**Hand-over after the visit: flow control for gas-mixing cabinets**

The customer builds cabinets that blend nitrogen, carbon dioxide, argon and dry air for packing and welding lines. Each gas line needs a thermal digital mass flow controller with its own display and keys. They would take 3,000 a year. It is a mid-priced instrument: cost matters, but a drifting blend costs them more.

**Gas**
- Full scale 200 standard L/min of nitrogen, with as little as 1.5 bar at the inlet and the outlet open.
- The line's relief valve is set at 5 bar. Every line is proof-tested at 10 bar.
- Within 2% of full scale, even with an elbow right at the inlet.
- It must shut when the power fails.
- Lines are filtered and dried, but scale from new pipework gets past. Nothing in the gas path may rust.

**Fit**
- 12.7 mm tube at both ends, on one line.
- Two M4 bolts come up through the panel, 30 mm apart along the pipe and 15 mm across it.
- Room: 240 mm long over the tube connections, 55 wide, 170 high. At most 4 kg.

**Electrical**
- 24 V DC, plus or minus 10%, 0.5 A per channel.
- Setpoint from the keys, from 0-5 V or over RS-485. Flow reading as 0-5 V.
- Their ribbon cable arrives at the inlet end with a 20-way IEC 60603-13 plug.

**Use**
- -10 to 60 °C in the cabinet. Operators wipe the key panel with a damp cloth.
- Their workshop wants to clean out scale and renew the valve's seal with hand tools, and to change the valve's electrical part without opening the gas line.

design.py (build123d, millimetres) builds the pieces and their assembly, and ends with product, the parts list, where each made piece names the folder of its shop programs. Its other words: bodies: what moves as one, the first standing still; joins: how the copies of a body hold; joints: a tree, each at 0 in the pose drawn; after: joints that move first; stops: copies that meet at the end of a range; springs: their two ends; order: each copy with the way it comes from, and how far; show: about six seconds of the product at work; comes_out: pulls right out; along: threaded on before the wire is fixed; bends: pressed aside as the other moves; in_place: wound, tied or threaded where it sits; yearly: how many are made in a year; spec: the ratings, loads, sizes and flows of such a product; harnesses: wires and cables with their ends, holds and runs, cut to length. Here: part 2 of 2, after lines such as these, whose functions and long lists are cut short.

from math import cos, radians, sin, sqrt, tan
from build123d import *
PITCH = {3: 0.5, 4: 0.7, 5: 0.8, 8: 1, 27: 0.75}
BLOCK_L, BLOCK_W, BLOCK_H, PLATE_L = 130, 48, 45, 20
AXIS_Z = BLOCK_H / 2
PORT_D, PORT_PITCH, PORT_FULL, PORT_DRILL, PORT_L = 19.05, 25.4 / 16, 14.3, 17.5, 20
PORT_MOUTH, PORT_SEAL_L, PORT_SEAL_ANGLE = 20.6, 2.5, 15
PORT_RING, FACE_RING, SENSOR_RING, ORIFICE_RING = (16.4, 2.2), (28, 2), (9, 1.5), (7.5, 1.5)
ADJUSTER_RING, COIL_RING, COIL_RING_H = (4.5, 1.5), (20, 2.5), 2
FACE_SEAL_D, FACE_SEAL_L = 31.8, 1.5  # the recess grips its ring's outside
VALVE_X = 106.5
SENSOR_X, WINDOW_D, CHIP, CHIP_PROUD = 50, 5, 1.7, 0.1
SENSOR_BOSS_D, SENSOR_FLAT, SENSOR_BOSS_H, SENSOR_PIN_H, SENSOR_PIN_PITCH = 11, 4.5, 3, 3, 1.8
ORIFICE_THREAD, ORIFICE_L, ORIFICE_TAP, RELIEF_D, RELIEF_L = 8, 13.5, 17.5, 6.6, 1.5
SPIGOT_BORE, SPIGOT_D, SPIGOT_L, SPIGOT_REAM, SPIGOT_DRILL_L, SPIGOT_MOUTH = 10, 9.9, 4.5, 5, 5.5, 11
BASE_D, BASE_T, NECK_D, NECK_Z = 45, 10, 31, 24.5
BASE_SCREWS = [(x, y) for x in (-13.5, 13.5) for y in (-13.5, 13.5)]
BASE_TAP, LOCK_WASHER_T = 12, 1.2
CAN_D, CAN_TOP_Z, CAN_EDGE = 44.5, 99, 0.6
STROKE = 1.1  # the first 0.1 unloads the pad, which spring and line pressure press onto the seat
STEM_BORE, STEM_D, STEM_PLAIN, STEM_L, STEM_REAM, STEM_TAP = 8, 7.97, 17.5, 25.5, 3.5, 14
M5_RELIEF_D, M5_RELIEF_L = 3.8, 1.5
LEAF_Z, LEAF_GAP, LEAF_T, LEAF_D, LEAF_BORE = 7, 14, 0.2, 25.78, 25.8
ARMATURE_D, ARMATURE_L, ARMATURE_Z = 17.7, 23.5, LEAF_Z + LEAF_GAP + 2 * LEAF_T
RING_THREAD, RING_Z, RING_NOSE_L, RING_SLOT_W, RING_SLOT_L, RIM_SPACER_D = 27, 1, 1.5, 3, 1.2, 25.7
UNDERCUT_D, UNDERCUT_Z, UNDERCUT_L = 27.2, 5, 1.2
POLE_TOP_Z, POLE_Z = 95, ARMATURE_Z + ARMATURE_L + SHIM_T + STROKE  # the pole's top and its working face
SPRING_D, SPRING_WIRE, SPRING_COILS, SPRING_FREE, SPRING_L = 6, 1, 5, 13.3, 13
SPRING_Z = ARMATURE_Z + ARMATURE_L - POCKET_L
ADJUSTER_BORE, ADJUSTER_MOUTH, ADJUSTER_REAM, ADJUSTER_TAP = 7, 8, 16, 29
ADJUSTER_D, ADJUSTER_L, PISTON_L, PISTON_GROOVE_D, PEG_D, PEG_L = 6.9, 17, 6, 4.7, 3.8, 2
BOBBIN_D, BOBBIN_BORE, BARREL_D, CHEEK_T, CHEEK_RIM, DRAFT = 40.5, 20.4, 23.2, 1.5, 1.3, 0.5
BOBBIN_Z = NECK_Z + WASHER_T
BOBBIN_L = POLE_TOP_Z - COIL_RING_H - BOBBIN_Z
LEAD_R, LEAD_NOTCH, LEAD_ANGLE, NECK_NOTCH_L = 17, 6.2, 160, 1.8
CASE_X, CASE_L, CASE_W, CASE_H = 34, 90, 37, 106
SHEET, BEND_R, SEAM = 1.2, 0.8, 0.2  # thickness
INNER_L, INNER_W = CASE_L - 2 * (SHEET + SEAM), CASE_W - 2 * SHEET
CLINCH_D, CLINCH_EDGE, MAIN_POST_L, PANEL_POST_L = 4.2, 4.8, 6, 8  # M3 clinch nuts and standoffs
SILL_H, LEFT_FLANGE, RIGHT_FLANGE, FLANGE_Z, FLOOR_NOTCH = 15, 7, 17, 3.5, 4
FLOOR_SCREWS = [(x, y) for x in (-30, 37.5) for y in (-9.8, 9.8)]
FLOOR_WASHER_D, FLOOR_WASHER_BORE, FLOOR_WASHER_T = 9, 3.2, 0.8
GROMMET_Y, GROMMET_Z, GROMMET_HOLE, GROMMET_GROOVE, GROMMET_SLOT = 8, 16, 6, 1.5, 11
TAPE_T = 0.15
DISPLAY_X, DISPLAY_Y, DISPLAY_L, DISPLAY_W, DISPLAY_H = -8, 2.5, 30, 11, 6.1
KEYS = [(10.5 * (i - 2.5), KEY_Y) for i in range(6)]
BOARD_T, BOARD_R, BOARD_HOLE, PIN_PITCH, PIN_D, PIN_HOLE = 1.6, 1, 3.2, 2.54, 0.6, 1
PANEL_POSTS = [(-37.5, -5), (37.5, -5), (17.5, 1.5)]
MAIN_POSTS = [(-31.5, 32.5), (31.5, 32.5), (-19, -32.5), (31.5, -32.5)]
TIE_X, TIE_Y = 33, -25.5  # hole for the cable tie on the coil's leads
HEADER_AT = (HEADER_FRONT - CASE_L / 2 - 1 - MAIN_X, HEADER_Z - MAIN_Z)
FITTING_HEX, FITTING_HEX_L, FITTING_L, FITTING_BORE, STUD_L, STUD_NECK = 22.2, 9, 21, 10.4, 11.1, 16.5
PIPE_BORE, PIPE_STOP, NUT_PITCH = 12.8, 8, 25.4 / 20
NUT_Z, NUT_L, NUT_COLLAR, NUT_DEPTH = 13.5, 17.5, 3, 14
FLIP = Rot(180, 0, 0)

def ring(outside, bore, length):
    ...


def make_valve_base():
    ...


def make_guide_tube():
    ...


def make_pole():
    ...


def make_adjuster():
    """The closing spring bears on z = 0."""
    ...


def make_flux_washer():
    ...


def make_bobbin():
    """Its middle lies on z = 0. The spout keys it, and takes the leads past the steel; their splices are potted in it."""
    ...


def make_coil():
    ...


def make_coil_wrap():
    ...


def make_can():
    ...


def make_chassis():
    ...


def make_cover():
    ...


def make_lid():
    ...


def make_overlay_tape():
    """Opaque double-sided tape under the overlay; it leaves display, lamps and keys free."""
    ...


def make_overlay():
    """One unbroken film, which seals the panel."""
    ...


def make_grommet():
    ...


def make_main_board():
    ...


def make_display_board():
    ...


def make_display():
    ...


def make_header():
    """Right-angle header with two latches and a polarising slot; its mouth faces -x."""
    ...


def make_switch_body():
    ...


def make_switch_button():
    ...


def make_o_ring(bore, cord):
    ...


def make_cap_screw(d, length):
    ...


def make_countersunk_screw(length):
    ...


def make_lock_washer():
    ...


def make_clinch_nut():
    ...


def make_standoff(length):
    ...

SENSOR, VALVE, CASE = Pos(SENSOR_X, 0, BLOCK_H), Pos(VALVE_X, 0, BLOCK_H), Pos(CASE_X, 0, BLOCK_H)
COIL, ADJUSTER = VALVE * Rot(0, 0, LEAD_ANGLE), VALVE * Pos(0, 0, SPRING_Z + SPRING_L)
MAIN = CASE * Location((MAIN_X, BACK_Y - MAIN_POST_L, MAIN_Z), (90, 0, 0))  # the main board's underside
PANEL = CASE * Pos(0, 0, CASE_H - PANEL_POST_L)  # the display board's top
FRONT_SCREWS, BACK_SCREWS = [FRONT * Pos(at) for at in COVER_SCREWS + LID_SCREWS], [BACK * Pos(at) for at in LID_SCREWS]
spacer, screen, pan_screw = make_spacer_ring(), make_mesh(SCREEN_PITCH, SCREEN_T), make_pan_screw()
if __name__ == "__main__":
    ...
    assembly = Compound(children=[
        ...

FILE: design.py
        ADJUSTER * make_adjuster(),  # Adjuster-1
        ADJUSTER * Pos(0, 0, PISTON_L / 2) * make_o_ring(*ADJUSTER_RING),  # Adjuster O-ring-1
        VALVE * make_valve_base(),  # Valve base-1
        VALVE * Pos(0, 0, NECK_Z) * make_guide_tube(),  # Guide tube-1
        VALVE * Pos(0, 0, POLE_Z) * make_pole(),  # Pole-1
        *[VALVE * Pos(x, y, BASE_T) * make_lock_washer() for x, y in BASE_SCREWS],  # Lock washer
        *[VALVE * Pos(x, y, BASE_T + LOCK_WASHER_T) * make_cap_screw(4, 20) for x, y in BASE_SCREWS],  # Base screw
        COIL * Pos(0, 0, NECK_Z) * make_flux_washer(),  # Flux washer-1
        COIL * Pos(0, 0, BOBBIN_Z + BOBBIN_L / 2) * make_bobbin(),  # Bobbin-1
        COIL * Pos(0, 0, BOBBIN_Z + CHEEK_T) * make_coil(),  # Coil-1
        COIL * Pos(0, 0, BOBBIN_Z + CHEEK_T) * make_coil_wrap(),  # Coil wrap-1
        VALVE * Pos(0, 0, POLE_TOP_Z - COIL_RING_H / 2) * make_o_ring(*COIL_RING),  # Coil O-ring-1
        VALVE * Pos(0, 0, NECK_Z) * make_can(),  # Can-1
        VALVE * Pos(0, 0, CAN_TOP_Z) * make_countersunk_screw(10),  # Can screw-1
        CASE * make_chassis(),  # Chassis-1
        CASE * make_cover(),  # Cover-1
        CASE * make_lid(),  # Lid-1
        CASE * Pos(0, 0, CASE_H) * make_overlay_tape(),  # Overlay tape-1
        CASE * Pos(0, 0, CASE_H + TAPE_T) * make_overlay(),  # Overlay-1
        CASE * Location((INNER_L / 2, GROMMET_Y, GROMMET_Z), (0, 90, 0)) * make_grommet(),  # Grommet-1
        *[at * make_countersunk_screw(5) for at in FRONT_SCREWS + BACK_SCREWS],  # Case screw
        *[at * Pos(0, 0, -2 * SHEET) * FLIP * make_clinch_nut() for at in FRONT_SCREWS],  # Clinch nut
        *[at * Pos(0, 0, -2 * SHEET - SEAM) * FLIP * make_clinch_nut() for at in BACK_SCREWS],  # Clinch nut
        *[CASE * Pos(x, y, SHEET) * ring(FLOOR_WASHER_D, FLOOR_WASHER_BORE, FLOOR_WASHER_T) for x, y in FLOOR_SCREWS],  # Floor washer
        *[CASE * Pos(x, y, SHEET + FLOOR_WASHER_T) * make_cap_screw(3, 8) for x, y in FLOOR_SCREWS],  # Floor screw
        MAIN * make_main_board(),  # Main board-1
        MAIN * Pos(*HEADER_AT, BOARD_T) * make_header(),  # Header-1
        *[MAIN * Pos(x, y, -MAIN_POST_L) * make_standoff(MAIN_POST_L) for x, y in MAIN_POSTS],  # Standoff
        *[MAIN * Pos(x, y, BOARD_T) * pan_screw for x, y in MAIN_POSTS],  # Pan screw
        PANEL * Pos(0, 0, -BOARD_T) * make_display_board(),  # Display board-1
        PANEL * Pos(DISPLAY_X, DISPLAY_Y) * make_display(),  # LED display-1
        *[PANEL * Pos(at) * make_switch_body() for at in KEYS],  # Switch body
        *[PANEL * Pos(at) * make_switch_button() for at in KEYS],  # Switch button
        *[PANEL * Pos(x, y, PANEL_POST_L) * FLIP * make_standoff(PANEL_POST_L) for x, y in PANEL_POSTS],  # Lid standoff
        *[PANEL * Pos(x, y, -BOARD_T) * FLIP * pan_screw for x, y in PANEL_POSTS],  # Pan screw
    ])


def copies(name, first, last):
    return [f"{name}-{i}" for i in range(first, last + 1)]


def put(names, way, travel):
    return {"put": [names] if isinstance(names, str) else names, "from": way, "travel": travel}


def thread(male, d, pitch, start, end, x=0):
    return {"male": male, "d": d, "pitch": pitch, "from": [x, 0, start], "to": [x, 0, end]}


def made(folder, material, finish="stainless steel", **more):
    return {"folder": folder, "material": material, "finish": finish, **more}


def bought(name, material="stainless steel 316", finish="stainless steel", **more):
    return {"bought": name, "material": material, "finish": finish, **more}


def o_ring(size):
    return bought("ORING {}x{}".format(*size), "rubber FKM", "black rubber")


def wires(start, end, size, *nets):
    """Wires from pin n to pin n, each given as (net, colour, amps)."""
    return [[net, f"{start}.{n}", f"{end}.{n}", f"{size} {colour}", amps] for n, (net, colour, amps) in enumerate(nets, 1)]


LEFT, RIGHT, AHEAD, BEHIND, ABOVE, BELOW = [-1, 0, 0], [1, 0, 0], [0, -1, 0], [0, 1, 0], [0, 0, 1], [0, 0, -1]
FITTING = "twin-ferrule tube fitting, 1/2 inch tube, 3/4-16 SAE stud, stainless 316"
SWITCH = "tactile switch 6 x 6 x 8.5, surface mount, 1.6 N"
CORE_STEEL = "stainless steel 430"
CASE_PAINT = "#96989a paint"
MOUTHS = [[x, 0, AXIS_Z] for x in (-PLATE_L - NUT_Z - NUT_L, BLOCK_L + NUT_Z + NUT_L)]
LEADS, POTTING = [list((COIL * Pos(LEAD_R, 0, z)).position) for z in (BOBBIN_Z + CHEEK_T, NECK_Z + 2)]
# Through the grommet into a loop that is long enough to lift the coil off the pole with the case shut
LEAD_WAY = [[CASE_X + x, y, BLOCK_H + z] for x, y, z in (
    (CASE_L / 2 + 1, GROMMET_Y, GROMMET_Z), (CASE_L / 2 - 5, GROMMET_Y, GROMMET_Z), (37, -4, 20), (36, -10, 34), (29, -10, 36),
    (27, -7, 22), (30, 1, 17))]
TIE = list((MAIN * Pos(TIE_X + BOARD_HOLE, TIE_Y, 2 * BOARD_T)).position)

product = {
    "name": "Digital thermal mass flow controller",
    "yearly": 3000,
    "pieces": {
        "Flow block": made("flow_block", "stainless steel 316", threads=[
            thread(False, ORIFICE_THREAD, PITCH[ORIFICE_THREAD], BLOCK_H - SPIGOT_DRILL_L, BLOCK_H - ORIFICE_TAP, VALVE_X)]),
        "End plate": made("end_plate", "stainless steel 316"),
        "Spacer ring": made("spacer_ring", "stainless steel 316"),
        "Sensor clamp": made("sensor_clamp", "stainless steel 304"),
        "Orifice": made("orifice", "stainless steel 316",
                        threads=[thread(True, ORIFICE_THREAD, PITCH[ORIFICE_THREAD], -SPIGOT_L - RELIEF_L, -ORIFICE_L)]),
        "Valve base": made("valve_base", "stainless steel 316L",
                           threads=[thread(False, RING_THREAD, PITCH[RING_THREAD], FACE_SEAL_L, UNDERCUT_Z)]),
        "Clamp ring": made("clamp_ring", "stainless steel 316",
                           threads=[thread(True, RING_THREAD, PITCH[RING_THREAD], RING_Z, LEAF_Z - RING_NOSE_L)]),
        "Rim spacer": made("rim_spacer", "stainless steel 316"),
        "Hub spacer": made("hub_spacer", "stainless steel 316"),
        "Guide tube": made("guide_tube", "stainless steel 316L"),
        "Pole": made("pole", CORE_STEEL, threads=[thread(False, 5, PITCH[5], ADJUSTER_REAM + 1, ADJUSTER_TAP)]),
        "Adjuster": made("adjuster", "stainless steel 316", threads=[thread(True, 5, PITCH[5], PISTON_L + M5_RELIEF_L, ADJUSTER_L)]),
        "Armature": made("armature", CORE_STEEL, threads=[thread(False, 5, PITCH[5], STEM_REAM + 1, STEM_TAP)]),
        "Poppet": made("poppet", "stainless steel 316", threads=[thread(True, 5, PITCH[5], STEM_PLAIN + M5_RELIEF_L, STEM_L)]),
        "Seal pad": made("seal_pad", "rubber FKM", "black rubber"),  # 75 Shore A
        "Flat spring": made("flat_spring", "stainless spring steel 301", flexible=True),
        "Gap shim": made("gap_shim", "stainless steel 316"),
        "Closing spring": made("closing_spring", "stainless steel 304"),
        "Flux washer": made("flux_washer", CORE_STEEL),
        "Bobbin": made("bobbin", "PBT-GF30", "black plastic"),
        "Coil": made("coil", "copper winding", "copper"),
        "Coil wrap": made("coil_wrap", "insulation winding", "yellow plastic", flexible=True),
        "Can": made("can", CORE_STEEL),
        "Chassis": made("chassis", "steel DC01", CASE_PAINT),
        "Cover": made("cover", "steel DC01", CASE_PAINT),
        "Lid": made("lid", "steel DC01", CASE_PAINT),
        "Overlay": made("overlay", "PC", "clear", flexible=True),
        "Overlay tape": made("overlay_tape", "polyester film", "#a2a4a6 plastic", flexible=True),
        "Main board": made("main_board", "FR4", "green plastic"),
        "Display board": made("display_board", "FR4", "green plastic"),
        "Filter": bought("five-layer sintered wire mesh filter disc 25.9 x 1.7, 40 micron", grams=4.4),
        "Screen": bought("woven wire mesh screen disc 25.9 x 0.5, 40 mesh", grams=0.7),
        "Fitting body": bought(FITTING, grams=48, threads=[thread(True, PORT_D, PORT_PITCH, -PORT_SEAL_L - 1, -STUD_L),
                                                           thread(True, PORT_D, NUT_PITCH, FITTING_HEX_L + 2, FITTING_L)]),
        "Fitting nut": bought(FITTING, grams=23, threads=[thread(False, PORT_D, NUT_PITCH, 0, NUT_DEPTH - 3)]),
        "Front ferrule": bought(FITTING, grams=3),
        "Back ferrule": bought(FITTING, grams=2),
        "Flow sensor": bought("MEMS thermal flow sensor cell on a glass-sealed 5-pin header, 5 V 0.03 W", grams=7),
        "LED display": bought("red LED display, 4 digits 7 mm, common cathode, 30 x 11 x 6.1, 2 V 0.1 W", "PBT", "black plastic", grams=2.5),
        "Header": bought("latching box header IEC 60603-13, 2 x 10, right angle", "PBT", "black plastic", grams=6),
        "Switch body": bought(SWITCH, "PA6", "black plastic", grams=0.25),
        "Switch button": bought(SWITCH, "acetal (POM)", "grey plastic", grams=0.05),
        "Grommet": bought("rubber grommet for a 6 mm hole, 6 x 4, 1.5 mm panel", "rubber", "black rubber", grams=0.23, flexible=True),
        "Face O-ring": o_ring(FACE_RING),
        "Port O-ring": o_ring(PORT_RING),
        "Sensor O-ring": o_ring(SENSOR_RING),
        "Orifice O-ring": o_ring(ORIFICE_RING),
        "Adjuster O-ring": o_ring(ADJUSTER_RING),
        "Coil O-ring": o_ring(COIL_RING),
        "Plate screw": bought("ISO4762 M5x25"),
        "Base screw": bought("ISO4762 M4x20"),
        "Clamp screw": bought("ISO4762 M3x8"),
        "Floor screw": bought("ISO4762 M3x8"),
        "Floor washer": bought("large washer ISO7093 M3, 9 x 0.8", grams=0.35),
        "Pan screw": bought("ISO7045 M3x6"),
        "Case screw": bought("countersunk cross-recess screw ISO 7046 M3 x 5", grams=0.35, threads=[thread(True, 3, PITCH[3], -1.5, -5)]),
        "Can screw": bought("countersunk cross-recess screw ISO 7046 M3 x 10, with locking patch", grams=0.6,
                            threads=[thread(True, 3, PITCH[3], -1.5, -10)]),
        "Lock washer": bought("spring lock washer M4, DIN 7980, square section, 4.1 x 7 x 1.2", grams=0.2),
        "Wave spring": bought("crest-to-crest wave spring 25.4 x 21.2, 3 turns, free height 7, 40 N at 3", "stainless spring steel 301",
                              grams=0.9, flexible=True),
        "Clinch nut": {"bought": "CLINCH M3"},
        "Standoff": {"bought": "STANDOFF M3x6"},
        "Lid standoff": {"bought": "STANDOFF M3x8"},
    },
    "bodies": {
        "frame": ["Flow block-1"],
        "armature": ["Armature-1", "Poppet-1", "Seal pad-1", "Hub spacer-1", "Gap shim-1"],
        "inlet nut": ["Fitting nut-1"],
        "outlet nut": ["Fitting nut-2"],
        **{f"key {n}": [f"Switch button-{n}"] for n in range(1, 7)},
    },
    "joins": [
        ["Guide tube-1", "Valve base-1", "weld"],  # laser, all round under argon, through the socket's depth
        ["Pole-1", "Guide tube-1", "weld"],  # laser, all round under argon
        ["Gap shim-1", "Armature-1", "weld"],  # three laser spots
        ["Seal pad-1", "Poppet-1", "overmould"],  # vulcanised into the dovetail
        ["Coil-1", "Bobbin-1", "glue"],  # varnish
        ["Coil wrap-1", "Coil-1", "glue"],
        ["Overlay tape-1", "Lid-1", "glue"],
        ["Overlay-1", "Overlay tape-1", "glue"],
        ["Header-1", "Main board-1", "solder"],
        *[[part, "Display board-1", "solder"] for part in ["LED display-1", *copies("Switch body", 1, 6)]],
        *[[part, "Chassis-1", "press"] for part in copies("Clinch nut", 1, 2) + copies("Clinch nut", 5, 6) + copies("Standoff", 1, 4)],
        *[[part, "Cover-1", "press"] for part in copies("Clinch nut", 3, 4)],
        *[[part, "Lid-1", "press"] for part in copies("Lid standoff", 1, 3)],
    ],
    "joints": [
        {"name": "lift", "type": "slide", "on": "frame", "moves": "armature", "at": [VALVE_X, 0, BLOCK_H + ARMATURE_Z],
         "axis": ABOVE, "range": [0, STROKE]},
        *[{"name": nut, "type": "screw", "on": "frame", "moves": nut, "at": at, "axis": way, "pitch": NUT_PITCH,
           "range": [0, 6 * 360], "comes_out": True} for nut, at, way in zip(("inlet nut", "outlet nut"), MOUTHS, (LEFT, RIGHT))],
        *[{"name": f"key {n}", "type": "slide", "on": "frame", "moves": f"key {n}", "at": [CASE_X + x, y, BLOCK_H + CASE_H],
           "axis": BELOW, "range": [0, 0.25]} for n, (x, y) in enumerate(KEYS, 1)],
    ],
    "stops": [
        {"joint": "lift", "at": 0, "between": ["Seal pad-1", "Orifice-1"]},
        {"joint": "lift", "at": STROKE, "between": ["Gap shim-1", "Pole-1"]},
        {"joint": "inlet nut", "at": 0, "between": ["Fitting nut-1", "Back ferrule-1"]},
        {"joint": "outlet nut", "at": 0, "between": ["Fitting nut-2", "Back ferrule-2"]},
    ],
    "springs": [{"copy": "Closing spring-1", "from": ["armature", [VALVE_X, 0, BLOCK_H + SPRING_Z]],
                 "to": ["frame", [VALVE_X, 0, BLOCK_H + SPRING_Z + SPRING_L]]}],
    "bends": [["Flat spring-1", "Poppet-1"], ["Flat spring-2", "Hub spacer-1"]],
    "harnesses": [
        {"name": "Sensor cable", "after": "Pan screw-4",
         "ends": {"cell": {"on": "Flow sensor-1", "by": "solder", "at": [SENSOR_X, 0, BLOCK_H + SENSOR_BOSS_H + SENSOR_PIN_H],
                           "out": ABOVE, "row": RIGHT, "pitch": SENSOR_PIN_PITCH},
                  "main": {"board": "Main board-1", "ref": "J3"}},
         "runs": [["cell", 42, "main"]],
         "wires": wires("cell", "main", "AWG28", ("HEATER", "orange", 0.01), ("AMBIENT", "yellow", 0.001), ("GND", "black", 0.012),
                        ("BRIDGE", "white", 0.001), ("+2V5", "red", 0.002))},
        {"name": "Coil leads", "after": "Pan screw-4",
         "ends": {"coil": {"on": "Coil-1", "by": "lead", "at": LEADS, "out": BELOW, "row": BEHIND, "pitch": 1.2},
                  "main": {"board": "Main board-1", "ref": "J4", "fitted_in_place": True}},  # on the bench, once they are through the spout
         "holds": {"potting": {"by": "glue", "on": "Bobbin-1", "at": POTTING, "along": BELOW, "after": "Coil wrap-1"},  # epoxy fills the spout
                   "tie": {"tie": "Main board-1", "at": TIE, "along": ABOVE}},
         "runs": [["coil", 12, "potting"], {"via": ["potting", 105, *LEAD_WAY, "tie", 32, "main"], "cover": "grey sleeve"}],
         "wires": wires("coil", "main", "AWG26", ("+24V", "red", 0.27), ("COIL", "blue", 0.27))},
        {"name": "Display cable", "after": "Case screw-2",
         "ends": {"panel": {"board": "Display board-1", "ref": "J1"}, "main": {"board": "Main board-1", "ref": "J5"}},
         "runs": [["main", 75, "panel"]],
         "wires": wires("main", "panel", "AWG28", ("+5V", "red", 0.1), ("GND", "black", 0.1), ("DATA", "white", 0.001),
                        ("CLOCK", "yellow", 0.001), ("LOAD", "green", 0.001), ("KEYS", "blue", 0.001))},
    ],
    "order": [
        {"group": "poppet", "steps": [{"put": ["Poppet-1"]}, put("Seal pad-1", BELOW, 5)]},
        {"group": "plunger", "steps": [{"put": ["Armature-1"]}, put("Gap shim-1", ABOVE, 5), *[put(part, BELOW, 30) for part in (
            "Flat spring-2", "Hub spacer-1", "Rim spacer-1", "Flat spring-1", "@poppet")], put("Closing spring-1", ABOVE, 10)]},
        {"group": "adjuster", "steps": [{"put": ["Adjuster-1"]}, put("Adjuster O-ring-1", ABOVE, 20)]},
        {"group": "valve", "steps": [{"put": ["Valve base-1"]}, put("Guide tube-1", ABOVE, 10), put("Pole-1", ABOVE, 15),
                                     *[put(part, BELOW, 80) for part in ("@adjuster", "@plunger", "Clamp ring-1", "Face O-ring-2")]]},
        {"group": "orifice", "steps": [{"put": ["Orifice-1"]}, put("Orifice O-ring-1", BELOW, 20)]},
        {"group": "coil", "steps": [{"put": ["Bobbin-1"]}, *[{"put": [part], "in_place": "wound"} for part in ("Coil-1", "Coil wrap-1")]]},
        {"group": "chassis", "steps": [{"put": ["Chassis-1"]}, put(copies("Clinch nut", 1, 2), BEHIND, 5),
                                       put(copies("Clinch nut", 5, 6), AHEAD, 5), put(copies("Standoff", 1, 4), BEHIND, 10),
                                       put("Grommet-1", RIGHT, 8)]},
        {"group": "main board", "steps": [{"put": ["Main board-1"]}, put("Header-1", AHEAD, 8)]},
        {"group": "cover", "steps": [{"put": ["Cover-1"]}, put(copies("Clinch nut", 3, 4), BEHIND, 40)]},
        {"group": "display board", "steps": [{"put": ["Display board-1"]}, put("LED display-1", ABOVE, 8),
                                             *[put([f"Switch body-{n}", f"Switch button-{n}"], ABOVE, 8) for n in range(1, 7)]]},
        {"group": "overlay", "steps": [{"put": ["Overlay-1"]}, put("Overlay tape-1", BELOW, 5)]},
        {"group": "lid", "steps": [{"put": ["Lid-1"]}, put(copies("Lid standoff", 1, 3), ABOVE, 10), put("@display board", BELOW, 20),
                                   put(copies("Pan screw", 5, 7), BELOW, 15), put("@overlay", ABOVE, 5)]},
        {"put": ["Flow block-1"]},
        *[put(part, LEFT, 40) for part in (
            "Spacer ring-5", "Screen-3", "Spacer ring-4", "Screen-2", "Spacer ring-3", "Screen-1", "Spacer ring-2",
            "Filter-1", "Wave spring-1", "Spacer ring-1", "Face O-ring-1", "End plate-1", copies("Plate screw", 1, 4))],
        *[put(part, way, 20) for n, way in ((1, LEFT), (2, RIGHT))
          for part in (f"Port O-ring-{n}", [f"Fitting body-{n}", f"Front ferrule-{n}", f"Back ferrule-{n}", f"Fitting nut-{n}"])],
        *[put(part, ABOVE, 110) for part in (
            "Sensor O-ring-1", "Flow sensor-1", "Sensor clamp-1", copies("Clamp screw", 1, 2), "@orifice", "@valve",
            copies("Lock washer", 1, 4), copies("Base screw", 1, 4), "Flux washer-1", "@coil", "Coil O-ring-1", "Can-1", "Can screw-1",
            "@chassis")],
        {"put": copies("Floor washer", 1, 4), "path": [[0, 0, SILL_H], [0, -40, 0]]},  # in over the sill
        put(copies("Floor screw", 1, 4), ABOVE, 20),
        *[put(part, AHEAD, 50) for part in ("@main board", copies("Pan screw", 1, 4), "@cover", copies("Case screw", 1, 2))],
        put("@lid", ABOVE, 20),
        put(copies("Case screw", 3, 4), AHEAD, 10),
        put(copies("Case screw", 5, 6), BEHIND, 10),
    ],
    "show": [
        {"move": {"inlet nut": 1080, "outlet nut": 1080}, "seconds": 1},
        {"move": {"inlet nut": 0, "outlet nut": 0}, "seconds": 1},
        {"light": True, "seconds": 0.6},
        {"move": {"key 4": 0.25}, "seconds": 0.3},
        {"move": {"key 4": 0}, "seconds": 0.3},
        {"move": {"lift": STROKE}, "seconds": 1.2},
        {"move": {"lift": STROKE / 2}, "seconds": 0.8},
        {"move": {"lift": 0}, "seconds": 0.8},
    ],
    "spec": {
        "size": [212, BLOCK_W, BLOCK_H + CASE_H], "grams": 3500, "volts": 24, "watts": 7, "bar": 5, "range_c": [-10, 60],
        "meets": ["N2", "Ar", "CO2", "dry air"],
        "mates": [["Fitting nut-1", "twin-ferrule compression 1/2", MOUTHS[0], LEFT],
                  ["Fitting nut-2", "twin-ferrule compression 1/2", MOUTHS[1], RIGHT],
                  ["Flow block-1", "M4"]],
        "wetted": ["Flow block-1", "End plate-1", "Filter-1", "Flow sensor-1", "Orifice-1", "Valve base-1", "Guide tube-1", "Pole-1",
                   "Armature-1", "Poppet-1", "Seal pad-1", "Gap shim-1", "Closing spring-1", "Adjuster-1", "Clamp ring-1",
                   "Rim spacer-1", "Hub spacer-1", "Wave spring-1", "Sensor O-ring-1", "Orifice O-ring-1", "Adjuster O-ring-1",
                   *copies("Flat spring", 1, 2), *copies("Spacer ring", 1, 5), *copies("Screen", 1, 3),
                   *copies("Fitting body", 1, 2), *copies("Front ferrule", 1, 2), *copies("Face O-ring", 1, 2), *copies("Port O-ring", 1, 2)],
        "flows": [{"of": "nitrogen", "bar": 5, "in": [-PLATE_L - 4, 0, AXIS_Z], "out": [BLOCK_L + 4, 0, AXIS_Z],
                   "open": {"lift": STROKE}, "shut": {"lift": 0}}],
        "work": [{"drive": "lift", "by": "motor", "out": "lift", "travel": STROKE, "newtons": 8.5, "rated": 19}],
        "loads": [{"in": "Flow block-1", "bar": 10}, {"in": "Guide tube-1", "bar": 10}],
    },
}
